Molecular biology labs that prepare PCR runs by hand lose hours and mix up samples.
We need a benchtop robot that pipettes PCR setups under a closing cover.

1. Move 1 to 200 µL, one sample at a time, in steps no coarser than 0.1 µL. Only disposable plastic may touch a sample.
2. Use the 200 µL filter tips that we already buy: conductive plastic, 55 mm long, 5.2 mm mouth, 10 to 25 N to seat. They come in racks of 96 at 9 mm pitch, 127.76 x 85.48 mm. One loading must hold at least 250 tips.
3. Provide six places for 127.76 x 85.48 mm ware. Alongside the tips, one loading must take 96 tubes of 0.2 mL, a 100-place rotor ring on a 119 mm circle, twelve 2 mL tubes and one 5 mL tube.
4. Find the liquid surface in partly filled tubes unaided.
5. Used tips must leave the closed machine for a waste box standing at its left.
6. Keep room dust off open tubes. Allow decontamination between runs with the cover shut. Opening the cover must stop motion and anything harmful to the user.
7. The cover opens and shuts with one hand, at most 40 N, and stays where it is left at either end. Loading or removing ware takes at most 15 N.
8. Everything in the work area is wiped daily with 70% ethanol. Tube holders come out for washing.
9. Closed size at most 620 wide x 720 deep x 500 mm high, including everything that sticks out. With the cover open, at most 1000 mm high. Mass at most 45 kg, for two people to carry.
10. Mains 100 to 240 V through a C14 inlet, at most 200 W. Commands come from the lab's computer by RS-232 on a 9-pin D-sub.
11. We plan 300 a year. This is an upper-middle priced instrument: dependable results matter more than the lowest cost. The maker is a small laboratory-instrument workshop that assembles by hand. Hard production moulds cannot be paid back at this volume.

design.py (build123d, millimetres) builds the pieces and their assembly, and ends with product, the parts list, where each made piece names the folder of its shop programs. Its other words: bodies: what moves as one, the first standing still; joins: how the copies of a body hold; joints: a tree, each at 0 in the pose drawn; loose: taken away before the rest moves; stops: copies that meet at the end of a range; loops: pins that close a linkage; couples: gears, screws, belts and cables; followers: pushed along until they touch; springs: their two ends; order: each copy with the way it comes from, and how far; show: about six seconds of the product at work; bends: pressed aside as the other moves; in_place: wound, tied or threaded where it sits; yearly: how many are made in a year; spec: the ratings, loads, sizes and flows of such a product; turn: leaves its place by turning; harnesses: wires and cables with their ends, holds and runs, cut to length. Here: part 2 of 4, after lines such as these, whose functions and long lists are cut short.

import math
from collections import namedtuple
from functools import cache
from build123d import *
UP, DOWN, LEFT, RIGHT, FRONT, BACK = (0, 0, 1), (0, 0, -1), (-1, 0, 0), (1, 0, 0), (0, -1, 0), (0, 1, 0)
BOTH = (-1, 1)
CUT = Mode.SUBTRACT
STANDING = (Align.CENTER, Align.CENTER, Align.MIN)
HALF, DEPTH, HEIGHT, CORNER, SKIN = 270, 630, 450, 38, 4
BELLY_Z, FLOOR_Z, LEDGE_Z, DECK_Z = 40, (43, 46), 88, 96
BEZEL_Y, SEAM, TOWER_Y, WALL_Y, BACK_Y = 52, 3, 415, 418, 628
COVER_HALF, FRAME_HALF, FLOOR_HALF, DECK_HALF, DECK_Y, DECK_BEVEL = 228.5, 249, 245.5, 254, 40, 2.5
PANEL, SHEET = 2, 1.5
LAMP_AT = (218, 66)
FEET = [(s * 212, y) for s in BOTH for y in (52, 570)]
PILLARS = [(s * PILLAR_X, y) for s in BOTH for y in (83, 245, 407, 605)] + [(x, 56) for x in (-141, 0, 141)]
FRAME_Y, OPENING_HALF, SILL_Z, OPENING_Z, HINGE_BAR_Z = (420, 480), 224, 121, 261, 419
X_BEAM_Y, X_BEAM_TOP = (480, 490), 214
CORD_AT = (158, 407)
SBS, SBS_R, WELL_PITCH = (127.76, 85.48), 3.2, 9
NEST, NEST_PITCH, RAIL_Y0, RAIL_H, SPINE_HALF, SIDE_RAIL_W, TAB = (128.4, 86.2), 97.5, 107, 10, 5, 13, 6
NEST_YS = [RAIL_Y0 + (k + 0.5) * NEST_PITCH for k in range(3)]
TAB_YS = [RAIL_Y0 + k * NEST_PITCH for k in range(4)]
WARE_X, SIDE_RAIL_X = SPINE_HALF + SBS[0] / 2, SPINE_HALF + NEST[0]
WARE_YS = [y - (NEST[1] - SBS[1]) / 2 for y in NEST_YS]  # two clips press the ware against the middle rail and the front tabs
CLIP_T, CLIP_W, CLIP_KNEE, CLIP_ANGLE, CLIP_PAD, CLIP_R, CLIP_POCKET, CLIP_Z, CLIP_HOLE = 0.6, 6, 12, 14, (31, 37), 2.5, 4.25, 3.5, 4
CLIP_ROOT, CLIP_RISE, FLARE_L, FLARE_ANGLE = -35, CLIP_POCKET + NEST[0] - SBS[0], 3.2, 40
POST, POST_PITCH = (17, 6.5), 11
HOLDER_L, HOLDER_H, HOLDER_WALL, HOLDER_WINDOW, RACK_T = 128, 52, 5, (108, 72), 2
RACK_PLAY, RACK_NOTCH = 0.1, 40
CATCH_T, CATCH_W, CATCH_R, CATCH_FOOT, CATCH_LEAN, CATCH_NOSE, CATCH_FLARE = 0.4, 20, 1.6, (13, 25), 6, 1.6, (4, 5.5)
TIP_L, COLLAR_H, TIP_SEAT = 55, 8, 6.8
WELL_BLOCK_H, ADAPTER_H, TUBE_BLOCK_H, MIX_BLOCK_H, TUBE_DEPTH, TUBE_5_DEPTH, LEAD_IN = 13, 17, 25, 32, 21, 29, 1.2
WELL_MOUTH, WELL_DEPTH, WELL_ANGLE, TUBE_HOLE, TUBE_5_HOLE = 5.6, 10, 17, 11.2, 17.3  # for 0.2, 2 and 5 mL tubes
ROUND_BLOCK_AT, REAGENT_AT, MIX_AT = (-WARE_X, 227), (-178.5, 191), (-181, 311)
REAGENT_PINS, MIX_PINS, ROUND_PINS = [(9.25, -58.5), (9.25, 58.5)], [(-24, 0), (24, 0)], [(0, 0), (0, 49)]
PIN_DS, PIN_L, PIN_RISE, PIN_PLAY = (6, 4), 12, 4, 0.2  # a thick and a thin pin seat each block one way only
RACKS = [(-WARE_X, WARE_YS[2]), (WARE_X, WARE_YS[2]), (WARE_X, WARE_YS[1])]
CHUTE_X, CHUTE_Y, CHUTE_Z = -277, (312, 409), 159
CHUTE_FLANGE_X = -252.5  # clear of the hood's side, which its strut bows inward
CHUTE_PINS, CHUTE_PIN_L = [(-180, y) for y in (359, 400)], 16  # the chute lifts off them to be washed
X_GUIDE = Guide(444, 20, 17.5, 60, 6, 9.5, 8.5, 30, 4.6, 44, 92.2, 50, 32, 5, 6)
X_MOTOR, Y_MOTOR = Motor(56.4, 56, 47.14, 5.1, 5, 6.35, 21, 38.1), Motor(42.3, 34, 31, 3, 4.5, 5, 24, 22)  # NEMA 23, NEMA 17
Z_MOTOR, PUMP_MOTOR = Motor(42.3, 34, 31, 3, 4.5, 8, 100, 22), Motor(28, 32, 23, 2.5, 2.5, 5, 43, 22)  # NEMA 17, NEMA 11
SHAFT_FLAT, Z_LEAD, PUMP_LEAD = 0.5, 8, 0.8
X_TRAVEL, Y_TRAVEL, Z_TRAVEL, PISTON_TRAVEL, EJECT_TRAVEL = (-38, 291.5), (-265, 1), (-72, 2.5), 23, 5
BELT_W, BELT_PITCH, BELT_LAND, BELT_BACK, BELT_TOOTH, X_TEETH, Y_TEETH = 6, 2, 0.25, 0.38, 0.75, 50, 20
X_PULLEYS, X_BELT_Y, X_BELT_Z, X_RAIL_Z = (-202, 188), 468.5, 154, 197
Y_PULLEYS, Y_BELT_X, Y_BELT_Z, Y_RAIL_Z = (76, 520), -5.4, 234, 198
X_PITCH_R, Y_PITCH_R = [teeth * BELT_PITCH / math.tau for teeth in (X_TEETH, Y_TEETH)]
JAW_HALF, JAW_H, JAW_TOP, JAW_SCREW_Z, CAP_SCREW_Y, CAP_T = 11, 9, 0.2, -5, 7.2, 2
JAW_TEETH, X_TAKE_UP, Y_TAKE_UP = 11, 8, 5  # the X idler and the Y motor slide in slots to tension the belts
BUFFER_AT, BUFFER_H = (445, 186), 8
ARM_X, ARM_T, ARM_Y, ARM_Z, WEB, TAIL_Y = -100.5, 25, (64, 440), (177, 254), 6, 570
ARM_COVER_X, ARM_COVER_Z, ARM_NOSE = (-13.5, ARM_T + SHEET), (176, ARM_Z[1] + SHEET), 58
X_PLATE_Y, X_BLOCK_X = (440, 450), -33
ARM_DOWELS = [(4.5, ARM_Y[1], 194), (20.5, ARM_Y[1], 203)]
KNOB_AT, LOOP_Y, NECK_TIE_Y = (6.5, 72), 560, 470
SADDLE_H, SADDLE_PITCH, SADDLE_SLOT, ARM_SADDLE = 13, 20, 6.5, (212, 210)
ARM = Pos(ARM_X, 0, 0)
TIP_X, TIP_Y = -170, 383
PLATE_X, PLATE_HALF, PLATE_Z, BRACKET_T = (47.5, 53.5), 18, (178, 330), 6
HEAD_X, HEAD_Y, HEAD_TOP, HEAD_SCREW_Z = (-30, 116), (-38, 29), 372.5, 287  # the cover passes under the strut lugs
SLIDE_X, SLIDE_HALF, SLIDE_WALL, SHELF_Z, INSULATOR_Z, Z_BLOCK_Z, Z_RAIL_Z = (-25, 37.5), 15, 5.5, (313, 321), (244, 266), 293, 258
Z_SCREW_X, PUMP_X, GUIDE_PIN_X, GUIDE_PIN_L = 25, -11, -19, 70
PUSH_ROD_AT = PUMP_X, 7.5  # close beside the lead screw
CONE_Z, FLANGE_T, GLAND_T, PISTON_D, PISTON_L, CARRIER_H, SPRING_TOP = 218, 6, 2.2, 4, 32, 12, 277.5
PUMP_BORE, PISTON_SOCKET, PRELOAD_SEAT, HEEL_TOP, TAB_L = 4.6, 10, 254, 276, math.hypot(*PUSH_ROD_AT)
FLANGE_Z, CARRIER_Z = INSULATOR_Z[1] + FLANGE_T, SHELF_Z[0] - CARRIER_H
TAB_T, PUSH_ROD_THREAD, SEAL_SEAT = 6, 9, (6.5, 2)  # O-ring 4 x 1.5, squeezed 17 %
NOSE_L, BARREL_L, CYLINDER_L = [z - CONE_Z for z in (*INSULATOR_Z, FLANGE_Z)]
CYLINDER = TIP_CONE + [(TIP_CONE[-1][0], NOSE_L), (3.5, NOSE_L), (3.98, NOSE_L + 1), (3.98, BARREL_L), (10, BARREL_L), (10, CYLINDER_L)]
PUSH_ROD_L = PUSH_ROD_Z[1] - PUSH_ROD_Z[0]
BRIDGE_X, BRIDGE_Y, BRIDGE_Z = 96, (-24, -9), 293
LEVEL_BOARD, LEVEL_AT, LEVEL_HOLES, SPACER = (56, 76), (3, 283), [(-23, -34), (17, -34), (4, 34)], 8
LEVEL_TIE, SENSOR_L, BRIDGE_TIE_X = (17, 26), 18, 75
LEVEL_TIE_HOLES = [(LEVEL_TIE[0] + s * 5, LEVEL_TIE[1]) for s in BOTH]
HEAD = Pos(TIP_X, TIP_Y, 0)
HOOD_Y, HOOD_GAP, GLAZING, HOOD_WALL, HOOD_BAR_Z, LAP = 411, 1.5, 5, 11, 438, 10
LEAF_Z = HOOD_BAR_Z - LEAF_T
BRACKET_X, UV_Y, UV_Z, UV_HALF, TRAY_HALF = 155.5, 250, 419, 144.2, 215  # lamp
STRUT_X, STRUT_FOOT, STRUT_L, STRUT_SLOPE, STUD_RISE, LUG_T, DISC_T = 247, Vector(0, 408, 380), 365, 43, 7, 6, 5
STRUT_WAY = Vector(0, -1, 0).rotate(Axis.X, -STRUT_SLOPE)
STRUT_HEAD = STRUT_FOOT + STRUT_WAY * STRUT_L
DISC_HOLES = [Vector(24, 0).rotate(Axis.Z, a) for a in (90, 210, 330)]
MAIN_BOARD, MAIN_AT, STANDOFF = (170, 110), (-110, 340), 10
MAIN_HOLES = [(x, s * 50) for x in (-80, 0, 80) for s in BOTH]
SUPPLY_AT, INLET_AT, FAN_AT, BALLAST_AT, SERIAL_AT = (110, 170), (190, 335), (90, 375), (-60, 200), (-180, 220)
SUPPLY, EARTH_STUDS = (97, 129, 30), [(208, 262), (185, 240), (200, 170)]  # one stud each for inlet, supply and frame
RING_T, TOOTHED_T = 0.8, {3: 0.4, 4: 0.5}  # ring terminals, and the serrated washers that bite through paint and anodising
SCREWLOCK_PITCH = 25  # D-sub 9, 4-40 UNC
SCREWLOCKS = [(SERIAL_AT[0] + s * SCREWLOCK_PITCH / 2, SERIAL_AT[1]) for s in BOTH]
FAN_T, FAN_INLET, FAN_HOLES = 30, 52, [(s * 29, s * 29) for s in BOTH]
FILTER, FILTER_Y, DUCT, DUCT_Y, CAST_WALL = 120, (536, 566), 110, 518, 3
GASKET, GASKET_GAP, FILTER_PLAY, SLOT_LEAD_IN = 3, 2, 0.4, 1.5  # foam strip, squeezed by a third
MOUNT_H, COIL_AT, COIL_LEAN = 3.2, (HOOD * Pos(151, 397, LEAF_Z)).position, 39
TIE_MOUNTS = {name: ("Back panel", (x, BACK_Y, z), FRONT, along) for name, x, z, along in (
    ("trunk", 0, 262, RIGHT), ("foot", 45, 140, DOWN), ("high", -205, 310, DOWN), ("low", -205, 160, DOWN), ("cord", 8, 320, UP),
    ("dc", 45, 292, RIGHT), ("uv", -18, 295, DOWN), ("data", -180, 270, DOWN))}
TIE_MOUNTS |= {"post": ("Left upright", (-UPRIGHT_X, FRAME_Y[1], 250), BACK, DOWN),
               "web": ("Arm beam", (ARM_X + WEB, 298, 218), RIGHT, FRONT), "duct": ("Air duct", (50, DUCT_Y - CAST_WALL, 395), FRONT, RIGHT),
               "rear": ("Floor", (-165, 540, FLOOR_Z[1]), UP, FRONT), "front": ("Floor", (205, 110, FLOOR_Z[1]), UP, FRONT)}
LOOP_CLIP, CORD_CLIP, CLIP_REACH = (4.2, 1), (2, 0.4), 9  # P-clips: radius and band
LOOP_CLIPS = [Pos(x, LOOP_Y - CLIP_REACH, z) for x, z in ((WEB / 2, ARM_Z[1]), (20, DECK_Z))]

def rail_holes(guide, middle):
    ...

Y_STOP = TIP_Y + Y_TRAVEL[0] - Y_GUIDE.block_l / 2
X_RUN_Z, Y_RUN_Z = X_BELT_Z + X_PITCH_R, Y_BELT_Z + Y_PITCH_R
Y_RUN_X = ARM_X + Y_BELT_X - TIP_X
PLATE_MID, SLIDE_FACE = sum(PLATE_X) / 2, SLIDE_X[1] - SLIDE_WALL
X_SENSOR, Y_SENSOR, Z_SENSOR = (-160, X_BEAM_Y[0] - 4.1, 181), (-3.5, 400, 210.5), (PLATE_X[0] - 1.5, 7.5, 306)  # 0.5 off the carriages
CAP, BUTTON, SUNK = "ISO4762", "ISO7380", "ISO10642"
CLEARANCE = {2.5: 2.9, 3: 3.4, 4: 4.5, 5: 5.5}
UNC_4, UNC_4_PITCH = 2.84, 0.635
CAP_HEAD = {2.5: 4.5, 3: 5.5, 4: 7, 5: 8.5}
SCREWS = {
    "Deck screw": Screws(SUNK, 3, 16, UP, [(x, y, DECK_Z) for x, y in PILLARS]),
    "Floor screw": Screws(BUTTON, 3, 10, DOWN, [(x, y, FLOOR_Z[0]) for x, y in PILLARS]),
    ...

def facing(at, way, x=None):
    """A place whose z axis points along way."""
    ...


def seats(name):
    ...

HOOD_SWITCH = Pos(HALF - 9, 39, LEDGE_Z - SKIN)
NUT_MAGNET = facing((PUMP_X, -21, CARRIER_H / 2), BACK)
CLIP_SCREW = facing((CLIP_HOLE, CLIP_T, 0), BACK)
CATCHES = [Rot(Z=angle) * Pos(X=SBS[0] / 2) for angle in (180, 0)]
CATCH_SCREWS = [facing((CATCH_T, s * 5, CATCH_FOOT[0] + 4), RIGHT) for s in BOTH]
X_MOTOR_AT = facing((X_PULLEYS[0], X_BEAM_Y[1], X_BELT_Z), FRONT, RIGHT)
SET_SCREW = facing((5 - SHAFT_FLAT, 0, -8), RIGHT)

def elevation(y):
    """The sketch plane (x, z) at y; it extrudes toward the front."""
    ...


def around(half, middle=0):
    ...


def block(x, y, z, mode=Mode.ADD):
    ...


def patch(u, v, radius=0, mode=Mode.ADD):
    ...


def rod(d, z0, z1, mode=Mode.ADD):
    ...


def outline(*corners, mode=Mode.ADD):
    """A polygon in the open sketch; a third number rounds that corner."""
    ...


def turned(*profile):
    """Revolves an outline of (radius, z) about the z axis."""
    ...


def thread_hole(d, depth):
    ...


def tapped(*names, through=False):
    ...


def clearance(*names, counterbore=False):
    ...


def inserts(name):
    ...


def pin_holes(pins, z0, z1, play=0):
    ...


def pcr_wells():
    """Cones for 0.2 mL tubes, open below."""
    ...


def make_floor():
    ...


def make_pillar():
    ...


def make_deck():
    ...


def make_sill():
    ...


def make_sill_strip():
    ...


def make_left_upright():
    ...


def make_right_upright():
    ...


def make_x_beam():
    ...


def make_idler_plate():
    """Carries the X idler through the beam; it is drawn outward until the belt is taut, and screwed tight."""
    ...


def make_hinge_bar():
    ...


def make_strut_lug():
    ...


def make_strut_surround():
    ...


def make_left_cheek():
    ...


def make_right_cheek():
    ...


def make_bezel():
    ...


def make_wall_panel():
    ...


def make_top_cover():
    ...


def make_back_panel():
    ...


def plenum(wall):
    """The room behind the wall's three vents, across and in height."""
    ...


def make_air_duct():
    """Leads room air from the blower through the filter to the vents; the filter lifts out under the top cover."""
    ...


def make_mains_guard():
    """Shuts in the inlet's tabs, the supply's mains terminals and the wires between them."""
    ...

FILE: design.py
def make_strut_disc():
    with BuildPart() as disc:
        with BuildSketch():
            Circle(32)
            Circle(2.5, mode=CUT)
            with Locations(*DISC_HOLES):
                Circle(CLEARANCE[4] / 2, mode=CUT)
        extrude(amount=DISC_T)
    return disc.part


# ---------------------------------------------------------------- deck furniture
def deck_rail(spine, tabs, corners):
    with BuildSketch() as plan:
        tab = (NEST_PITCH - NEST[1]) / 2
        patch(spine, (TAB_YS[0] - tab, TAB_YS[-1] + tab))
        for y in TAB_YS:
            patch(tabs, around(tab, y))
        with Locations(*[(x, y + s * (NEST[1] / 2 - 1)) for x in corners for y in NEST_YS for s in BOTH]):
            Circle(2.2, mode=CUT)  # corner reliefs
    extrude(plan.sketch.moved(Pos(Z=DECK_Z)), RAIL_H)
    clearance("Rail screw")


def make_middle_rail():
    with BuildPart() as rail:
        deck_rail(around(SPINE_HALF), around(SPINE_HALF + TAB), around(SPINE_HALF + 1))
        with Locations(*[(0, y, DECK_Z + RAIL_H) for y in NEST_YS]):
            Hole(1.6)
    return rail.part.translate((0, -NEST_YS[1], -DECK_Z), transform=True)


def make_side_rail():
    with BuildPart() as rail:
        outside = SIDE_RAIL_X + SIDE_RAIL_W
        deck_rail((SIDE_RAIL_X, outside), (SIDE_RAIL_X - TAB, outside), [SIDE_RAIL_X - 1])
        with BuildSketch(Plane.XY.offset(DECK_Z)), Locations(*[(SIDE_RAIL_X, y) for y in NEST_YS]):
            patch(around(CLIP_POCKET), (CLIP_ROOT - 3, 10), 2.5)
        extrude(amount=RAIL_H, mode=CUT)
        with Locations(*[facing((SIDE_RAIL_X, y + CLIP_ROOT + CLIP_HOLE, DECK_Z + CLIP_Z), LEFT) for y in NEST_YS]):
            thread_hole(3, SIDE_RAIL_W)
    return rail.part.translate((-SIDE_RAIL_X, -NEST_YS[1], -DECK_Z), transform=True)


def make_clip_post():
    with BuildPart() as post:
        Box(*POST, RAIL_H, align=STANDING)
        with Locations(*[facing((s * POST_PITCH / 2, 0, 0), DOWN) for s in BOTH]):
            thread_hole(3, 7)
        with Locations(facing((0, 0, CLIP_Z), BACK)):
            Hole(1.5)
    return post.part


def make_nest_clip():
    """As it sits against the ware; the flare on its pad leads the ware in."""
    t, under, brow = CLIP_T, CLIP_RISE - CLIP_T, CLIP_W / 2 + 1.3
    shoulder = CLIP_KNEE + under / math.tan(math.radians(CLIP_ANGLE))
    mitre, flare_mitre = [t * math.tan(math.radians(angle / 2)) for angle in (CLIP_ANGLE, FLARE_ANGLE)]
    lip = [tuple(Vector(CLIP_RISE, brow) + Vector(-inset, FLARE_L).rotate(Axis.Z, FLARE_ANGLE))[:2] for inset in (0, t)]
    with BuildPart() as clip:
        with BuildSketch():
            outline((0, 0), (CLIP_KNEE, 0, CLIP_R + t), (shoulder, under, CLIP_R), (CLIP_PAD[1], under), (CLIP_PAD[1], CLIP_RISE),
                    (shoulder - mitre, CLIP_RISE, CLIP_R + t), (CLIP_KNEE - mitre, t, CLIP_R), (0, t))
        extrude(amount=CLIP_W / 2, both=True)
        with BuildSketch(Plane.YZ.offset(CLIP_PAD[0])):
            outline((under, 0), (CLIP_RISE, 0), (CLIP_RISE, brow, CLIP_R + t), *lip, (under, brow - flare_mitre, CLIP_R))
        extrude(amount=CLIP_PAD[1] - CLIP_PAD[0])
        with Locations(CLIP_SCREW):
            Hole(CLEARANCE[3] / 2)
    return clip.part


def make_rack_holder():
    with BuildPart() as holder:
        with BuildSketch():
            RectangleRounded(*SBS, 2)
            RectangleRounded(*HOLDER_WINDOW, 4.5, mode=CUT)
        extrude(amount=HOLDER_H)
        with BuildSketch(Plane.XZ):
            patch(around(HOLDER_L / 2 - HOLDER_WALL), (HOLDER_WALL, HOLDER_H - HOLDER_WALL))
        extrude(amount=SBS[1], both=True, mode=CUT)
        chamfer(holder.faces().sort_by(Axis.Z)[0].outer_wire().edges(), LEAD_IN)
        with Locations(*CATCHES), Locations(*CATCH_SCREWS):
            rod(3, -HOLDER_WALL - 1, 0, CUT)
    return holder.part


def make_rack_catch():
    """Its nose springs over the end of the tip rack and holds it down; the flare leads the rack in."""
    (heel, knee), middle, lean = CATCH_FOOT, CATCH_T / 2, math.tan(math.radians(CATCH_LEAN))
    edge = HOLDER_H + RACK_T + middle * (math.sqrt(2) - 1)
    elbow, nose = (edge - knee) * lean / (1 + lean), Vector(middle - CATCH_NOSE, edge + CATCH_NOSE)
    with BuildPart() as catch:
        with BuildSketch(Plane.XZ):
            with BuildLine():
                FilletPolyline((middle, heel), (middle, knee), (middle + elbow, edge - elbow), nose, nose + CATCH_FLARE, radius=CATCH_R + middle)
            trace(line_width=CATCH_T)
        extrude(amount=CATCH_W / 2, both=True)
        with Locations(*CATCH_SCREWS):
            Hole(CLEARANCE[3] / 2)
    return catch.part


def sbs_block(height):
    with BuildPart() as body:
        with BuildSketch():
            RectangleRounded(*SBS, SBS_R)
        extrude(amount=height)
        chamfer(body.edges().group_by(Axis.Z)[0], LEAD_IN)
    add(body.part)


def make_well_block():
    with BuildPart() as wells:
        sbs_block(WELL_BLOCK_H)
        with BuildSketch(), Locations((0, -SBS[1] / 2)):
            RectangleRounded(17, 9, 3.5)
        extrude(amount=7, mode=CUT)
        with Locations((0, 0, WELL_BLOCK_H)), GridLocations(WELL_PITCH, WELL_PITCH, 12, 8):
            pcr_wells()
    return wells.part


def make_strip_adapter():
    with BuildPart() as adapter:
        sbs_block(ADAPTER_H)
        block(around(44), around(SBS[1]), (0, 3), CUT)
        with Locations((0, 0, ADAPTER_H)), GridLocations(WELL_PITCH, 2 * WELL_PITCH, 12, 5):
            pcr_wells()
        with GridLocations(SBS[0], 0, 2, 1):
            rod(12, RAIL_H, ADAPTER_H, CUT)  # finger notches
    return adapter.part


def make_disc_adapter():
    with BuildPart() as adapter:
        sbs_block(ADAPTER_H)
        with Locations((0, ROUND_BLOCK_AT[1] - WARE_YS[1])):
            pin_holes(ROUND_PINS, 0, ADAPTER_H)
        with GridLocations(SBS[0], 0, 2, 1):
            rod(12, RAIL_H, ADAPTER_H, CUT)  # finger notches
    return adapter.part


def make_round_block():
    with BuildPart() as disc:
        for d, top in ((126, 13), (112, 17), (106, 20)):
            rod(d, 0, top)
        with PolarLocations(59.5, 100):
            rod(2.6, 5, 13, CUT)
        with Locations(*PolarLocations(36, 8).locations, *PolarLocations(16, 3, 90).locations):
            rod(TUBE_HOLE, 4, 20, CUT)
        pin_holes(ROUND_PINS, 0, PIN_RISE + 1, PIN_PLAY)
    return disc.part


def tube_block(size, height, pins):
    with BuildSketch() as plan:
        RectangleRounded(*size, 2)
    extrude(plan.sketch, height)
    pin_holes(pins, 0, PIN_RISE + 1, PIN_PLAY)


def make_reagent_block():
    with BuildPart() as rack:
        tube_block((57, 176), TUBE_BLOCK_H, REAGENT_PINS)
        with Locations((9.25, 0)), GridLocations(18.5, 19.5, 2, 8):
            rod(TUBE_HOLE, TUBE_BLOCK_H - TUBE_DEPTH, TUBE_BLOCK_H, CUT)
        with Locations((-18.5, 5, TUBE_BLOCK_H)), GridLocations(0, 9.75, 1, 16):
            pcr_wells()
    return rack.part


def make_mix_block():
    with BuildPart() as rack:
        tube_block((62, 60), MIX_BLOCK_H, MIX_PINS)
        rod(TUBE_5_HOLE, MIX_BLOCK_H - TUBE_5_DEPTH, MIX_BLOCK_H, CUT)
        with GridLocations(34, 34, 2, 2):
            rod(TUBE_HOLE, MIX_BLOCK_H - TUBE_DEPTH, MIX_BLOCK_H, CUT)
    return rack.part


def make_tip_chute():
    wall, edge, duct, mouth = 3, -DECK_HALF - 0.5, (350, CHUTE_Y[1]), around(19, TIP_Y + 2)
    with BuildPart() as chute:
        with BuildSketch(Plane.YZ.offset(CHUTE_X)):  # collar over the housing's edge
            outline((CHUTE_Y[0], LEDGE_Z + 0.5), (CHUTE_Y[1], LEDGE_Z + 0.5), (CHUTE_Y[1], CHUTE_Z, 7), (CHUTE_Y[0], CHUTE_Z, 7))
        extrude(amount=CHUTE_FLANGE_X - CHUTE_X)
        block((edge, CHUTE_FLANGE_X), CHUTE_Y, (LEDGE_Z, DECK_Z), CUT)  # the deck's edge
        with BuildSketch(Plane.YZ.offset(CHUTE_FLANGE_X)):  # flange inside the hood
            outline((CHUTE_Y[0], DECK_Z), (CHUTE_Y[1], DECK_Z), (CHUTE_Y[1], 172, 7), (CHUTE_Y[0], 172, 7))
        extrude(amount=wall)
        with BuildSketch(elevation(duct[1])):
            outline((CHUTE_FLANGE_X + wall, DECK_Z), (-172, DECK_Z), (-172, 150), (-186, 162), (-186, 182), (CHUTE_FLANGE_X + wall, 171))
        extrude(amount=duct[1] - duct[0])
        with BuildSketch(Plane.XY.offset(170)):
            patch((-238, -186), mouth, 4)
        extrude(amount=35)
        with BuildSketch(elevation(duct[0])), Locations(*[(-218, z) for z in (148, 160, 165)]):
            SlotOverall(56, 2, rotation=9)  # ribs
        extrude(amount=1.5)
        with BuildSketch(elevation(duct[1] - wall)):  # slide
            outline((CHUTE_X, LEDGE_Z + wall), (edge, DECK_Z + wall), (-189, 140), (-189, CHUTE_Z - 5), (CHUTE_X, CHUTE_Z - 5))
            outline((-248, DECK_Z), (-187, DECK_Z), (-187, 135))
        extrude(amount=duct[1] - duct[0] - 2 * wall, mode=CUT)
        block((CHUTE_X, edge - wall), (CHUTE_Y[0] + wall, duct[0]), (LEDGE_Z + wall, CHUTE_Z - 5), CUT)
        block((-235, -189), (mouth[0] + wall, mouth[1] - wall), (150, 205), CUT)
        block((-190, -180), around(6, TIP_Y), (163, 205), CUT)  # the tip enters from the side
        with Locations(*CHUTE_PINS):
            rod(PIN_DS[0] + 2 * PIN_PLAY, DECK_Z, LEDGE_Z + CHUTE_PIN_L + 1, CUT)
    return chute.part


# ---------------------------------------------------------------- arm
def make_x_plate():
    with BuildPart() as plate:
        block((BUFFER_H - OPENING_HALF - X_TRAVEL[0] - ARM_X, ARM_T), X_PLATE_Y, (159, 219))
        clearance("X block screw", "Arm screw", counterbore=True)
        clearance("X jaw screw")
        with Locations(*[facing(at, BACK) for at in ARM_DOWELS]):
            Hole(2.01)
    return plate.part


def make_arm_beam():
    neck = 221
    with BuildPart() as beam:
        block((0, ARM_T), ARM_Y, ARM_Z)
        with BuildSketch(Plane.YZ):  # tail that carries the Y motor behind the X beam
            outline((ARM_Y[1] - 1, ARM_Z[0]), (ARM_Y[1], ARM_Z[0]), (ARM_Y[1], neck + 3, 4.5), (497, neck + 3, 4.5), (497, 212), (TAIL_Y, 212), (TAIL_Y, ARM_Z[1]), (ARM_Y[1] - 1, ARM_Z[1]))
            with Locations((Y_PULLEYS[1], Y_BELT_Z)):
                SlotCenterToCenter(Y_TAKE_UP, Y_MOTOR.pilot + 0.2, mode=CUT)
                with GridLocations(Y_MOTOR.pitch, Y_MOTOR.pitch, 2, 2):
                    SlotCenterToCenter(Y_TAKE_UP, 3.5, mode=CUT)
            with Locations((NECK_TIE_Y, 248), (NECK_TIE_Y, 230)):
                Circle(2.25, mode=CUT)  # for cable ties
        extrude(amount=WEB)
        with BuildSketch(Plane.YZ.offset(WEB)):  # lightening pocket and cable channel
            patch((90, 200), (204, 249), 9)
            outline((226, 204, 9), (416, 204, 9), (416, neck + 3, 9), (TAIL_Y, neck + 3), (TAIL_Y, 249), (226, 249, 9))
        extrude(amount=ARM_T, mode=CUT)
        block((ARM_T - SHEET, ARM_T), ARM_Y, (ARM_Z[1] - SHEET, ARM_Z[1]), CUT)  # clears the cover's bend
        with Locations(facing((0, Y_PULLEYS[0], Y_BELT_Z), LEFT), Pos(*KNOB_AT, ARM_Z[1])):
            thread_hole(4, 10)
        with Locations(facing(Y_SENSOR, RIGHT)):
            rod(5, 0, SENSOR_L, CUT)
        with Locations(*[facing(at, FRONT) for at in ARM_DOWELS]):
            rod(4, 0, 8, CUT)
        tapped("Arm screw", "Y rail screw", "Y stop screw", "End cap screw", "Arm cover screw", "Arm saddle screw", "Cable clip screw")
    return beam.part


def make_arm_cover():
    (x0, x1), (z0, z1), t = ARM_COVER_X, ARM_COVER_Z, SHEET
    with BuildPart() as cover:
        with BuildSketch(elevation(ARM_Y[1] - 2)):
            outline((x1, z0), (x1, z1, 2 * t), (x0, z1, 2 * t), (x0, z1 - 9), (x0 + t, z1 - 9), (x0 + t, z1 - t, t), (x1 - t, z1 - t, t), (x1 - t, z0))
        extrude(amount=ARM_Y[1] - ARM_Y[0] - 2.3)
        with BuildSketch(Plane.YZ.offset(ARM_T)):
            patch((232, 310), (203, 234), 6)  # cable entry
        extrude(amount=t, mode=CUT)
        with Locations(KNOB_AT):
            rod(CLEARANCE[4], z0, z1, CUT)
        clearance("Arm cover screw", "Arm saddle screw")
    return cover.part


def make_arm_end_cap():
    with BuildPart() as cap:
        with BuildSketch(elevation(ARM_Y[0])):
            patch(ARM_COVER_X, ARM_COVER_Z, 2)
        extrude(amount=ARM_Y[0] - ARM_NOSE)
        block((-6, 0), (ARM_Y[0], Y_STOP), around(17, Y_RAIL_Z))  # tongue, the front stop of the Y guide
        with BuildSketch(elevation(ARM_NOSE + 1.5)), Locations((sum(ARM_COVER_X) / 2, sum(ARM_COVER_Z) / 2)), GridLocations(8.3, 0, 4, 1):
            SlotOverall(70, 4.5, rotation=90)
        extrude(amount=1.5, mode=CUT)
        clearance("End cap screw")
    return cap.part


def make_arm_knob():
    with BuildPart() as knob:
        turned((0, -9), (2, -9), (2, -1.5), (1.5, -1.5), (1.5, 0), (7, 0), (7, 2), (2.75, 2), (2.75, 6), (4.25, 7.5), (4.25, 11.5, 2.5), (0, 11.5))
    return knob.part


def belt_jaw(reach):
    """The origin lies on the belt's pitch line; reach is from there to the plate that carries the jaw."""
    with BuildPart() as jaw:
        block(around(JAW_HALF), (-reach, 4), (-JAW_H, JAW_TOP))
        block(around(JAW_HALF), (-BELT_W / 2 - 0.3, 4), (-BELT_LAND, JAW_TOP), CUT)
        with BuildSketch(Plane.XY.offset(JAW_TOP)), Locations((0, 1)), GridLocations(BELT_PITCH, 0, JAW_TEETH, 1):
            SlotOverall(BELT_W + 4, 1.2, rotation=90)  # for the belt's teeth
        extrude(amount=-JAW_TOP - BELT_LAND - BELT_TOOTH, mode=CUT)
        with Locations(*[facing((s * 7.5, -reach, JAW_SCREW_Z), FRONT) for s in BOTH]):
            thread_hole(3, 7)
        with Locations(*[(s * 3.2, -CAP_SCREW_Y, JAW_TOP) for s in BOTH]):
            Hole(1.5)
    return jaw.part


def make_x_belt_jaw():
    return belt_jaw(X_BELT_Y - X_PLATE_Y[1])


def make_y_belt_jaw():
    return belt_jaw(Y_RUN_X - PLATE_X[1])


def make_belt_clamp():
    with BuildPart() as cap:
        block(around(JAW_HALF), (-10.4, 4), (JAW_TOP, JAW_TOP + CAP_T))
        with Locations(*[(s * 3.2, -CAP_SCREW_Y) for s in BOTH]):
            Hole(CLEARANCE[3] / 2)
    return cap.part


def make_cable_saddle():
    with BuildPart() as saddle:
        block(around(SADDLE_PITCH / 2 + 4), around(5), (0, SADDLE_H))
        block(around(SADDLE_SLOT / 2), around(5), (0, SADDLE_SLOT), CUT)
        with GridLocations(SADDLE_PITCH, 0, 2, 1):
            Hole(CLEARANCE[3] / 2)
    return saddle.part


# ---------------------------------------------------------------- head
def make_head_plate():
    with BuildPart() as plate:
        with BuildSketch(Plane.YZ.offset(PLATE_X[0])):
            low, high = around(4, HEAD_SCREW_Z)
            outline((-PLATE_HALF, PLATE_Z[0]), (PLATE_HALF, PLATE_Z[0]), (PLATE_HALF, PLATE_Z[1]), (-PLATE_HALF, PLATE_Z[1]),
                    (-PLATE_HALF, high, 5.5), (HEAD_Y[0] + SHEET, high), (HEAD_Y[0] + SHEET, low), (-PLATE_HALF, low, 5.5))
            with Locations(Z_SENSOR[1:]):
                Circle(2.5, mode=CUT)
        extrude(amount=PLATE_X[1] - PLATE_X[0])
        clearance("Y block screw", "Y jaw screw", counterbore=True)
        with Locations(*seats("Insulator screw")):
            rod(7, 0, 20, CUT)  # access
        clearance("Bridge screw")
        tapped("Z rail screw", "Z stop screw", "Bracket screw", "Head front screw")
    return plate.part


def make_z_motor_bracket():
    with BuildPart() as bracket:
        with BuildSketch(Plane.XY.offset(PLATE_Z[1])):
            outline((4.5, -21), (PLATE_X[1] + 1, -21), (PLATE_X[1] + 1, 26), (HEAD_X[0] + SHEET, 26), (HEAD_X[0] + SHEET, 18), (4.5, 18, 4.5))
        extrude(amount=BRACKET_T)
        with Locations((Z_SCREW_X, 0, PLATE_Z[1] + BRACKET_T)):
            CounterBoreHole(5.5, Z_MOTOR.pilot / 2 + 0.1, 2.5)
        clearance("Bracket screw", "Z motor screw")
        tapped("Head side screw")
    return bracket.part


def make_cable_bridge():
    with BuildPart() as bridge:
        block((PLATE_X[1], BRIDGE_X), BRIDGE_Y, around(SADDLE_PITCH / 2 + 4, BRIDGE_Z))
        with Locations(*[facing((BRIDGE_TIE_X + s * 4.5, 0, BRIDGE_Z), FRONT) for s in BOTH]):
            Hole(1.7)  # for a cable tie
        tapped("Bridge screw", "Head saddle screw")
    return bridge.part


def make_head_cover():
    (x0, x1), (y0, y1), t = HEAD_X, HEAD_Y, SHEET
    bend, eaves, notch = 2 * t, HEAD_TOP - t - 0.3, ARM_COVER_Z[1] + 3
    with BuildPart() as cover:
        with BuildSketch(elevation(y0 + t)):
            outline((x0 + bend, 216), (28, 170), (51, 170), (51, notch), (90, notch), (90, 302), (x1 - bend, 302), (x1 - bend, HEAD_TOP - bend), (x0 + bend, HEAD_TOP - bend))
        extrude(amount=t)
        with BuildSketch(Plane.YZ.offset(x0 + bend)):
            outline((y0, HEAD_TOP - 4), (y0 + t, HEAD_TOP - 4), (y0 + t, HEAD_TOP - t, t), (y1, HEAD_TOP - t), (y1, HEAD_TOP), (y0, HEAD_TOP, bend))
        extrude(amount=x1 - x0 - 2 * bend)
        block(HEAD_X, (y0 + bend, y1), (HEAD_TOP - t, HEAD_TOP))
        for x, s, fold, hem in ((x0, 1, 216, 216), (x1, -1, 302, notch)):
            with BuildSketch(Plane.XY.offset(fold)):
                outline((x + 4 * s, y0), (x + 4 * s, y0 + t), (x + t * s, y0 + t, t), (x + t * s, y1), (x, y1), (x, y0, bend))
            extrude(amount=HEAD_TOP - bend - 1 - fold)
            block((x, x + t * s), (y0 + bend, y1), (hem, eaves))
        clearance("Head front screw", "Head side screw")
    return cover.part


def make_z_slide():
    with BuildPart() as slide:
        with BuildSketch(Plane.XZ):
            outline((SLIDE_FACE, INSULATOR_Z[0]), (SLIDE_X[1], INSULATOR_Z[0]), (SLIDE_X[1], SHELF_Z[1]), (SLIDE_X[0], SHELF_Z[1]), (SLIDE_X[0], SHELF_Z[0]), (SLIDE_FACE, SHELF_Z[0], 4.5))
        extrude(amount=SLIDE_HALF, both=True)
        with Locations((Z_SCREW_X, 0)):
            rod(10.5, CARRIER_Z, SHELF_Z[1], CUT)
        with Locations((PUMP_X, 0, SHELF_Z[1])):
            CounterBoreHole(3.25, (PUMP_MOTOR.pilot + 0.05) / 2, 2.2)
        with Locations((GUIDE_PIN_X, 0)):
            rod(3, *SHELF_Z, CUT)
        clearance("Z block screw", "Pump motor screw", "Insulator screw")
        tapped("Z nut screw", through=True)
        tapped("Level board screw")
    return slide.part


def make_insulator_block():
    with BuildPart() as body:
        block((SLIDE_X[0], SLIDE_FACE), around(SLIDE_HALF), INSULATOR_Z)
        block((Z_SCREW_X - 7, SLIDE_FACE), around(SLIDE_HALF), (INSULATOR_Z[0], HEEL_TOP))  # heel against the push of a tip
        for at, d in (((0, 0), 8), (PUSH_ROD_AT, 3.2), ((Z_SCREW_X, 0), 9), ((GUIDE_PIN_X, 0), 3.1)):
            with Locations(at):
                rod(d, INSULATOR_Z[0], HEEL_TOP, CUT)
        with Locations((GUIDE_PIN_X, 0)):
            rod(6.5, PRELOAD_SEAT, INSULATOR_Z[1], CUT)
        tapped("Insulator screw", "Gland screw", "Level board screw")
    return body.part


def make_cylinder():
    """The origin is the end of the tip cone."""
    with BuildPart() as cylinder:
        turned((0, 0), *CYLINDER, (0, CYLINDER_L))
        rod(2.5, 0, CYLINDER_L, CUT)
        rod(PUMP_BORE, NOSE_L + 1.5, CYLINDER_L, CUT)
        rod(SEAL_SEAT[0], CYLINDER_L - SEAL_SEAT[1], CYLINDER_L, CUT)
        with Locations(*[seat[:2] for seat in SCREWS["Gland screw"].seats]):
            rod(CLEARANCE[3], BARREL_L, CYLINDER_L, CUT)
    return cylinder.part


def make_gland():
    with BuildPart() as gland:
        rod(20, 0, GLAND_T)
        Hole(PUMP_BORE / 2)
        with Locations(*[seat[:2] for seat in SCREWS["Gland screw"].seats]):
            Hole(CLEARANCE[3] / 2)
    return gland.part


def make_piston():
    """Ceramic, so that it is no part of the level sensor's capacitance; it touches only the seal."""
    r = PISTON_D / 2
    with BuildPart() as piston:
        turned((0, -PISTON_L), (r - 0.3, -PISTON_L), (r, 0.6 - PISTON_L), (r, PISTON_SOCKET), (0, PISTON_SOCKET))
    return piston.part


def make_piston_nut():
    """Its thread and its guide run in PTFE grease."""
    left, right = around(4, PUMP_X)
    with BuildPart() as nut:
        with BuildSketch():
            outline((-23, -6), (left, -6, 3.5), (left, -21), (right, -21), (right, -6, 3.5), (5, -6), (5, 6), (right, 6, 3.5), (right, 11), (left, 11), (left, 6, 3.5), (-23, 6))
            for x, d in ((PUMP_X, PUMP_MOTOR.shaft), (GUIDE_PIN_X, 3.04)):
                with Locations((x, 0)):
                    Circle(d / 2, mode=CUT)
        extrude(amount=CARRIER_H)
        rod(PISTON_D + 0.05, 0, PISTON_SOCKET, CUT)
        with Locations(NUT_MAGNET):
            rod(4.1, 0, 3, CUT)
    return nut.part


def make_ejector_sleeve():
    """The origin lies in the face that stops against the insulator block."""
    with BuildPart() as sleeve:
        with BuildSketch(), Locations((TAB_L / 2, 0)):
            SlotCenterToCenter(TAB_L, 9)
        extrude(amount=-TAB_T)
        rod(8.6, CONE_Z + TIP_SEAT + 1 - INSULATOR_Z[0], 0)
        Hole(2.8)
        with Locations((TAB_L, 0)):
            Hole(1.5)
    return sleeve.part


def make_push_rod():
    with BuildPart() as pin:
        rod(3, *around(PUSH_ROD_L / 2))
    return pin.part


def make_ejector_spring():
    with BuildPart() as spring:
        rod(5, 0, SPRING_TOP - INSULATOR_Z[1])
        Hole(2.1)
    return spring.part


def make_piston_spring():
    """Holds the nut against one flank of the lead screw over the whole stroke, with 4 to 9 N."""
    with BuildPart() as spring:
        rod(6, 0, CARRIER_Z - PRELOAD_SEAT)
        Hole(2.4)
    return spring.part


def circuit_board(size, holes):
    with BuildPart() as board:
        with BuildSketch():
            Rectangle(*size)
            with Locations(*holes):
                Circle(1.6, mode=CUT)
        extrude(amount=1.6)
    return board.part


def make_main_board():
    return circuit_board(MAIN_BOARD, MAIN_HOLES)


def make_level_board():
    return circuit_board(LEVEL_BOARD, LEVEL_HOLES + LEVEL_TIE_HOLES)


# ---------------------------------------------------------------- bought parts
def hexagon(flats, z0, z1, mode=Mode.ADD):
    with BuildSketch(Plane.XY.offset(z0), mode=Mode.PRIVATE) as section:
        RegularPolygon(flats / 2, 6, major_radius=False)
    extrude(section.sketch, z1 - z0, mode=mode)

@cache
def make_screw(kind, d, length):
    top = {CAP: d, BUTTON: 0.55 * d, SUNK: 0}[kind]
    with BuildPart() as screw:
        if kind == CAP:
            rod(CAP_HEAD[d], 0, top)
        elif kind == BUTTON:
            with Locations((0, 0, -0.4 * d)):
                Sphere(1.07 * d)
            rod(1.9 * d, 0, top, Mode.INTERSECT)
        else:
            turned((0, 0), (0, -1.12 * d), (1.12 * d, 0))
        rod(d, -length, 0)
        hexagon({2.5: 2, 3: 2.5, 4: 3, 5: 4}[d] - (0 if kind == CAP else 0.5), top - 0.4 * d, top, CUT)
    return screw.part


def fitted(name, frame=Pos()):
    return [frame * seat * make_screw(*SCREWS[name][:3]) for seat in seats(name)]


@cache
def make_round(*steps, bore=0):
    """Washers, pins, spacers, magnets, feet and the like, as steps of (diameter, from, to)."""
    with BuildPart() as part:
        for step in steps:
            rod(*step)
        if bore:
            Hole(bore / 2)
    return part.part


@cache
def make_nut(d, flats, height):
    with BuildPart() as nut:
        hexagon(flats, 0, height)
        Hole(d / 2)
    return nut.part


def make_lock_nut():
    with BuildPart() as nut:
        hexagon(7, 0, 3.2)
        rod(6.4, 3.2, 5)
        Hole(2)
    return nut.part


def make_shoulder_screw(length):
    with BuildPart() as screw:
        add(make_round((4, -8, 0), (5, 0, length), (9, length, length + 4)))
        hexagon(2.5, length + 1.5, length + 4, CUT)
    return screw.part


def rail_bar(guide, length, play):
    half, h = guide.width / 2 + play, guide.rail_h
    with BuildPart() as bar:
        with BuildSketch(Plane.YZ):
            outline((0, 0), (half, 0), (half, 0.45 * h), (half - 0.1 * h, 0.6 * h), (half, 0.8 * h), (half, h + play), (0, h + play))
            mirror(about=Plane.YZ)
        extrude(amount=length / 2, both=True)
    return bar.part


def make_rail(guide):
    with BuildPart() as rail:
        add(rail_bar(guide, guide.length, 0))
        with Locations(*[(x, 0, guide.rail_h) for x in rail_holes(guide, 0)]):
            CounterBoreHole(guide.hole / 2, guide.head / 2, guide.sink)
    return rail.part


def make_carriage(guide):
    with BuildPart() as carriage:
        block(around(guide.block_l / 2), around(guide.block_w / 2), (guide.gap, guide.height))
        add(rail_bar(guide, guide.block_l, 0.05), mode=CUT)
        with GridLocations(guide.along, guide.across, 2, 2):
            rod(guide.thread, guide.height - guide.deep, guide.height, CUT)
    return carriage.part


def motor_socket(motor):
    return motor.side / 2 + 6, 0, 4.5 - motor.length


def make_motor(motor):
    with BuildPart() as case:
        block(around(motor.side / 2), around(motor.side / 2), (-motor.length, 0))
        chamfer(case.edges().filter_by(Axis.Z), min(3, motor.side / 14))
        rod(motor.pilot, 0, 2)
        if motor == X_MOTOR:
            with GridLocations(motor.side, motor.side, 2, 2):
                block(around(9), around(9), (-motor.length, -motor.deep), CUT)
        rod(motor.shaft + 0.1, -20, 2, CUT)
        if motor != PUMP_MOTOR:
            with Locations(motor_socket(motor)):  # JST PH 6
                block((-6, 0), around(8), around(4.5))
                block((-4.6, 0), around(7), around(2.3), CUT)
        with GridLocations(motor.pitch, motor.pitch, 2, 2):
            rod(motor.thread, -motor.deep, 0, CUT)
    return case.part


def make_motor_shaft(motor, flat=False):
    with BuildPart() as shaft:
        rod(motor.shaft, -19.9, motor.reach)
        if flat:
            block((motor.shaft / 2 - SHAFT_FLAT, 5), around(5), (motor.reach - 15, motor.reach), CUT)
    return shaft.part


def make_lead_nut():
    with BuildPart() as nut:
        add(make_round((10.2, -10, 5), (22, 0, 3.5), bore=Z_MOTOR.shaft))
        with PolarLocations(8, 4):
            Hole(1.75)
    return nut.part


def make_pulley(pitch_r, hub, idler=False, bore=5):
    """The origin lies in the belt's middle plane, the hub toward -z."""
    with BuildPart() as pulley:
        rod(2 * (pitch_r - BELT_LAND), -3.5, 3.5)
        for z in (-4.5, 3.5):
            rod(round(2.4 * pitch_r), z, z + 0.9 if idler and z > 0 else z + 1)
        rod(15, -4.5 - hub, -4.5)
        Hole(bore / 2 + 0.03 * idler)
        if not idler:
            with Locations(SET_SCREW):
                rod(3, -3, 4, CUT)
    return pulley.part


def make_belt(pitch_r, span, jaw, teeth):
    """The teeth, counted from the jaw's middle, are drawn on the straight runs only."""
    land = pitch_r - BELT_LAND
    tooth = ((-0.7, 0), (-0.35, BELT_TOOTH), (0.35, BELT_TOOTH), (0.7, 0))
    run = [(0, land), *[(jaw + k * BELT_PITCH + u, land - v) for k in teeth for u, v in tooth], (span, land)]
    half = Polyline(run).edges() + ThreePointArc(run[-1], (span + land, 0), (span, -land)).edges()
    back = Pos(span / 2, 0) * SlotCenterToCenter(span, 2 * (pitch_r + BELT_BACK))
    section = Face(back.wire(), [Wire([*half, *[Pos(span, 0) * Rot(Z=180) * edge for edge in half]])])
    return extrude(section, BELT_W / 2, both=True)


def ball_socket(way):
    rod(13, -2.4, 5.6)
    with Locations(facing((0, 0, 0), way)):
        rod(8, 5, 16)
    Sphere(4.1, mode=CUT)


def make_strut_tube():
    with BuildPart() as tube:
        ball_socket(RIGHT)
        with Locations(facing((0, 0, 0), RIGHT)):
            rod(15, 16, 196)
            rod(12.1, 22, 184, CUT)
            rod(6.1, 184, 196, CUT)
    return tube.part


def make_strut_rod():
    with BuildPart() as plunger:
        ball_socket(LEFT)
        with Locations(facing((0, 0, 0), LEFT)):
            rod(6, 16, STRUT_L - 184)
            rod(12, STRUT_L - 184, STRUT_L - 176)
    return plunger.part


def make_ball_stud():
    with BuildPart() as stud:
        Sphere(4)
        rod(4.3, -STUD_RISE, 0)
        hexagon(8, -STUD_RISE, 3 - STUD_RISE)
        rod(5, -STUD_RISE - DISC_T, -STUD_RISE)
    return stud.part


def make_tip(racked=False):
    """Tip 200; the origin lies in the collar's top face."""
    bore = [(0, -10), (0, -TIP_L)] if racked else [(0.25, -TIP_L)]  # a racked tip's bore is drawn down to its filter only
    with BuildPart() as tip:
        turned((2.6, 0), (2.25, -10), *bore, (0.5, -TIP_L), (2.8, -COLLAR_H), (3.6, -COLLAR_H), (3.6, 0))
    return tip.part


def make_tip_rack():
    skirt = [size - 2 * RACK_PLAY for size in HOLDER_WINDOW]
    with BuildPart() as rack:
        with BuildSketch():
            RectangleRounded(*SBS, SBS_R)
        extrude(amount=RACK_T + 4)
        block(around(SBS[0] / 2 - 1.5), around(SBS[1] / 2 - 1.5), (RACK_T, 10), CUT)
        with BuildSketch():
            RectangleRounded(*skirt, 4.4)
            RectangleRounded(skirt[0] - 2, skirt[1] - 2, 3.4, mode=CUT)
        extrude(amount=-4)
        block(around(SBS[0]), around(RACK_NOTCH / 2), (RACK_T, 10), CUT)
        with GridLocations(0, SBS[1] - 1.5, 1, 2):
            block(around(56), around(0.75), (RACK_T, 10))
            block(around(6), around(0.75), (3, 7), CUT)
        with GridLocations(114, 72, 2, 2):
            rod(5, RACK_T, RACK_T + 3)
        with GridLocations(WELL_PITCH, WELL_PITCH, 12, 8):
            rod(5.8, 0, RACK_T, CUT)
    return rack.part


def make_uv_tube():
    with BuildPart() as tube:
        rod(16, -UV_HALF, UV_HALF)
        with GridLocations(4.75, 0, 2, 1):
            rod(2.4, -UV_HALF - 7, UV_HALF + 7)  # G5 pins
    return tube.part


def make_lampholder():
    drop = LEAF_Z - SHEET - UV_Z
    with BuildPart() as holder:
        block(around(5), around(9), (-drop - 8, 0))
        block((-5, 3), around(1.2), (-drop - 8, -drop), CUT)
        with Locations(facing((0, 0, -drop), RIGHT)):
            rod(7.15, -5, 3, CUT)  # a quarter turn locks the tube's pins in here
        rod(3, -7, 0, CUT)
    return holder.part


def make_unit(size, screws):
    """A case that is screwed to the inside of the back panel."""
    x, _, z = [sum(values) / len(values) for values in zip(*SCREWS[screws].seats)]
    with BuildPart() as case:
        block(around(size[0] / 2, x), (BACK_Y - size[2], BACK_Y), around(size[1] / 2, z))
        tapped(screws)
    return case.part


def make_serial_socket():
    with BuildPart() as socket:
        with BuildSketch():
            RectangleRounded(30.8, 12.5, 1)
            with GridLocations(SCREWLOCK_PITCH, 0, 2, 1):
                Circle(1.55, mode=CUT)
        extrude(amount=1)
        with BuildSketch():
            Trapezoid(16.3, 7.9, 80)
        extrude(amount=7)
        with BuildSketch():
            RectangleRounded(19.2, 10.7, 2.5)
        extrude(amount=-10)
    return socket.part


def make_screwlock():
    with BuildPart() as post:
        hexagon(4.75, 0, 4.8)
        rod(UNC_4, -8, 0)
        rod(UNC_4, 0.8, 4.8, CUT)
    return post.part


def make_mains_inlet():
    with BuildPart() as inlet:
        with BuildSketch():
            RectangleRounded(27.3, 47.3, 2)
        extrude(amount=-24)
        block(around(15.5), around(25.75), (0, 3))
        block(around(14.2), around(4), (-PANEL - 3, -PANEL))  # snaps
        block(around(12), (-22, -5), (-14, 3), CUT)
        with Locations((-7, -15.5), (0, -11.5), (7, -15.5)):
            block(around(1), around(2), (-14, 0))
        block(around(10), (8, 20), (3, 6))  # rocker
    return inlet.part


def make_blower():
    """Draws through the face that it stands on, and blows out toward -y."""
    with BuildPart() as blower:
        with BuildSketch():
            Circle(36)
            patch((-2, 40), (-40, 0))
            SlotCenterToCenter(math.dist(*FAN_HOLES), 9, rotation=45)
            with Locations(*FAN_HOLES):
                Circle(CLEARANCE[4] / 2, mode=CUT)
        extrude(amount=FAN_T)
        rod(FAN_INLET, 0, FAN_T - 2, CUT)
        block((0, 38), (-40, -2), (2, FAN_T - 2), CUT)
        rod(30, 8, FAN_T)
    return blower.part


def make_filter():
    with BuildPart() as cartridge:
        block(around(FILTER / 2, FAN_AT[0]), FILTER_Y, around(FILTER / 2, FAN_AT[1]))
        block(around(15, FAN_AT[0]), around(1, sum(FILTER_Y) / 2), (FAN_AT[1], FAN_AT[1] + FILTER / 2 + 12))  # pull tab
    return cartridge.part


def make_duct_gasket():
    """The wall panel squeezes it by a third."""
    with BuildPart() as gasket:
        with BuildSketch(elevation(FRAME_Y[0] + GASKET_GAP)):
            patch(*plenum(CAST_WALL))
            patch(*plenum(0), mode=CUT)
        extrude(amount=GASKET)
    return gasket.part


def make_filter_gasket():
    """Runs round the filter's clean face; it seals on the duct and takes up the play in the slot."""
    with BuildPart() as gasket:
        with BuildSketch(elevation(FILTER_Y[0])), Locations(FAN_AT):
            Rectangle(FILTER, FILTER)
            Rectangle(FILTER - 2 * GASKET, FILTER - 2 * GASKET, mode=CUT)
        extrude(amount=GASKET)
    return gasket.part


def make_led():
    with BuildPart() as led:
        turned((0, 0), (2.9, 0), (2.9, 1), (2.5, 1), (2.5, 8.6, 2.4), (0, 8.6))
        block(around(1.5), around(0.25), (-4, 0))
    return led.part


def make_bumper():
    with BuildPart() as bumper:
        turned((0, 0), (0, -HOOD_GAP), (3.4, -HOOD_GAP), (4, 0))
    return bumper.part


def make_reed_switch():
    with BuildPart() as case:
        block(around(3.5), around(11.5), (-6, 0))
    return case.part


def make_cable_clip(radius, band, hole):
    """The origin lies under its screw."""
    with BuildPart() as clip:
        with BuildSketch(Plane.YZ):
            patch((-4, CLIP_REACH + 2 * band), (0, 2 * band))
            with Locations((CLIP_REACH, radius + band)):
                Circle(radius + band)
                Circle(radius, mode=CUT)
        extrude(amount=4.5, both=True)
        Hole(hole / 2)
    return clip.part


@cache
def make_tie_mount():
    with BuildPart() as mount:
        block(around(6.25), around(6.25), (0, 1))
        block(around(3), around(3), (0, MOUNT_H))
        block(around(1.6), around(3), (1, 2.3), CUT)
    return mount.part


def on_back(at, y, way=FRONT):
    return facing((at[0], y, at[1]), way, RIGHT)


if __name__ == "__main__":
    x_drive, x_return = [facing((x, X_BELT_Y, X_BELT_Z), FRONT, RIGHT) for x in X_PULLEYS]
    y_drive = ARM * facing((Y_BELT_X, Y_PULLEYS[1], Y_BELT_Z), RIGHT, UP)
    y_return = ARM * facing((Y_BELT_X, Y_PULLEYS[0], Y_BELT_Z), LEFT, BACK)
    pump_motor = HEAD * facing((PUMP_X, 0, SHELF_Z[1]), DOWN, RIGHT)
    x_jaw, y_jaw = ARM * Pos(X_BLOCK_X, X_BELT_Y, X_RUN_Z), HEAD * Pos(Y_RUN_X, 0, Y_RUN_Z) * Rot(Z=-90)
    sensors = [facing(X_SENSOR, BACK), ARM * facing(Y_SENSOR, RIGHT), HEAD * facing(Z_SENSOR, RIGHT)]
    sensor_grips = X_BEAM_Y[1] - X_SENSOR[1], WEB - Y_SENSOR[0], PLATE_X[1] - Z_SENSOR[0]
    strut_feet = [facing(STRUT_FOOT + (s * STRUT_X, 0, 0), (s, 0, 0), STRUT_WAY) for s in BOTH]
    strut_heads = [facing(STRUT_HEAD + (s * STRUT_X, 0, 0), (-s, 0, 0), STRUT_WAY) for s in BOTH]
    pillar, lug, surround, side_rail, clip = make_pillar(), make_strut_lug(), make_strut_surround(), make_side_rail(), make_nest_clip()
    holder, catch, rack, tip, post = make_rack_holder(), make_rack_catch(), make_tip_rack(), make_tip(racked=True), make_clip_post()
    catches = [Pos(x, y, DECK_Z) * place for x, y in RACKS for place in CATCHES]
    earth_points = [on_back(at, BACK_Y) for at in EARTH_STUDS] + [seat * Pos(Z=-RING_T - TOOTHED_T[4]) for seat in seats("Deck earth screw") + seats("Frame earth screw")]
    washered = seats("Hinge screw") + seats("Lamp bracket screw")[:5] + seats("Lamp bracket screw")[6:]
    assembly = Compound(children=[
        make_floor(),  # Floor-1
        *[Pos(x, y, FLOOR_Z[0]) * make_round((30, -FLOOR_Z[0], 0), (5, 0, 10)) for x, y in FEET],  # Foot
        *[Pos(x, y, FLOOR_Z[1]) * make_nut(5, 8, 4.7) for x, y in FEET],  # Foot nut
        *[Pos(x, y, FLOOR_Z[1]) * pillar for x, y in PILLARS],  # Pillar
        make_deck(),  # Deck-1
        make_sill(),  # Sill-1
        make_sill_strip(),  # Sill strip-1
        make_left_upright(),  # Left upright-1
        make_right_upright(),  # Right upright-1
        make_x_beam(),  # X beam-1
        make_hinge_bar(),  # Hinge bar-1
        make_left_cheek(),  # Left cheek-1
        make_right_cheek(),  # Right cheek-1
        make_bezel(),  # Bezel-1
        *inserts("Shell screw"),  # Shell insert
        *inserts("Cheek screw"),  # Cheek insert
        on_back(LAMP_AT, 7.5) * make_led(),  # Status LED-1
        HOOD_SWITCH * make_reed_switch(),  # Hood switch-1
        make_wall_panel(),  # Wall panel-1
        on_back(CORD_AT, FRAME_Y[0]) * make_round((13, -2, 0), (10, 0, PANEL), (13, PANEL, PANEL + 2), bore=4),  # Cord grommet-1
        make_top_cover(),  # Top cover-1
        *[seat * Pos(Z=-TOOTHED_T[3]) * make_round((6, 0, TOOTHED_T[3]), bore=3.2) for seat in seats("Wall screw") + seats("Top screw")],  # Panel washer
        make_back_panel(),  # Back panel-1
        *[facing((x, y, HEIGHT - 2 * PANEL), DOWN) * make_round((4.2, -0.9, 0), (6.3, 0, 1.5), bore=3) for x, y, _ in SCREWS["Top screw"].seats[1::2]],  # Clinch nut
        *[on_back(MAIN_AT, DEPTH) * Pos(x, z) * make_round((4.2, 0, STANDOFF), bore=3) for x, z in MAIN_HOLES],  # Standoff
        on_back(MAIN_AT, DEPTH - STANDOFF) * make_main_board(),  # Main board-1
        make_unit(SUPPLY, "Supply screw"),  # Power supply-1
        make_unit((92, 32, 22), "Ballast screw"),  # Ballast-1
        on_back(SERIAL_AT, DEPTH, BACK) * make_serial_socket(),  # Serial socket-1
        *[on_back(at, DEPTH + 1, BACK) * make_screwlock() for at in SCREWLOCKS],  # Screwlock
        *[on_back(at, BACK_Y) * make_nut(UNC_4, 4.75, 1.6) for at in SCREWLOCKS],  # Screwlock nut
        on_back(INLET_AT, DEPTH, BACK) * Rot(Z=180) * make_mains_inlet(),  # Mains inlet-1
        *[on_back(at, DEPTH) * make_round((4, 0, 12)) for at in EARTH_STUDS],  # Earth stud
        *[place * make_round((8, 0, TOOTHED_T[4]), bore=4.3) for place in earth_points],  # Earth washer
        *[on_back(at, BACK_Y - TOOTHED_T[4] - RING_T) * make_lock_nut() for at in EARTH_STUDS],  # Earth nut
        make_mains_guard(),  # Mains guard-1
        *inserts("Guard screw"),  # Guard insert
        on_back(FAN_AT, BACK_Y) * make_blower(),  # Fan-1
        *[facing((x, BACK_Y - FAN_T, z), FRONT) * make_nut(4, 7, 3.2) for x, _, z in SCREWS["Fan screw"].seats],  # Fan nut
        make_air_duct(),  # Air duct-1
        *inserts("Duct screw"),  # Duct insert
        make_filter(),  # HEPA filter-1
        make_filter_gasket(),  # Filter gasket-1
        make_duct_gasket(),  # Duct gasket-1
        *[facing(*mount[1:]) * make_tie_mount() for mount in TIE_MOUNTS.values()],  # Tie mount
        facing((0, X_BEAM_Y[0], X_RAIL_Z), FRONT, RIGHT) * make_rail(X_GUIDE),  # X rail-1
        ARM * facing((X_BLOCK_X, X_BEAM_Y[0], X_RAIL_Z), FRONT, RIGHT) * make_carriage(X_GUIDE),  # X carriage-1
        *[facing((s * OPENING_HALF, *BUFFER_AT), (-s, 0, 0)) * make_round((3, -6, 0), (8, 0, BUFFER_H)) for s in BOTH],  # Buffer
        X_MOTOR_AT * make_motor(X_MOTOR),  # X motor-1
        X_MOTOR_AT * make_motor_shaft(X_MOTOR, True),  # X motor shaft-1
        x_drive * make_pulley(X_PITCH_R, 6.5, bore=X_MOTOR.shaft),  # X pulley-1
        make_idler_plate(),  # Idler plate-1
        x_return * make_pulley(X_PITCH_R, 6.9, True),  # X idler-1
        facing((X_PULLEYS[1], X_BEAM_Y[0], X_BELT_Z), FRONT) * make_shoulder_screw(16),  # X idler axle-1
        x_drive * make_belt(X_PITCH_R, X_PULLEYS[1] - X_PULLEYS[0], ARM_X + X_BLOCK_X - X_PULLEYS[0], range(-31, 159)),  # X belt-1
        *[place * Pos(X=motor.shaft / 2) * SET_SCREW * make_round((3, -5, 0)) for place, motor in ((x_drive, X_MOTOR), (y_drive, Y_MOTOR))],  # Set screw
        *[place * make_round((5, 0, SENSOR_L)) for place in sensors],  # Home sensor
        *[place * Pos(Z=grip) * make_nut(5, 8, 2.5) for place, grip in zip(sensors, sensor_grips)],  # Sensor nut
        ARM * make_x_plate(),  # X plate-1
        x_jaw * make_x_belt_jaw(),  # X belt jaw-1
        y_jaw * make_y_belt_jaw(),  # Y belt jaw-1
        *[place * make_belt_clamp() for place in (x_jaw, y_jaw)],  # Belt clamp
        ARM * make_arm_beam(),  # Arm beam-1
        *[ARM * facing(at, BACK) * Pos(Z=PIN_RISE + 1 - PIN_L) * make_round((4, 0, PIN_L)) for at in ARM_DOWELS],  # Arm dowel
        *[place * make_cable_clip(*LOOP_CLIP, 3.2) for place in (ARM * LOOP_CLIPS[0], LOOP_CLIPS[1])],  # Cable clip
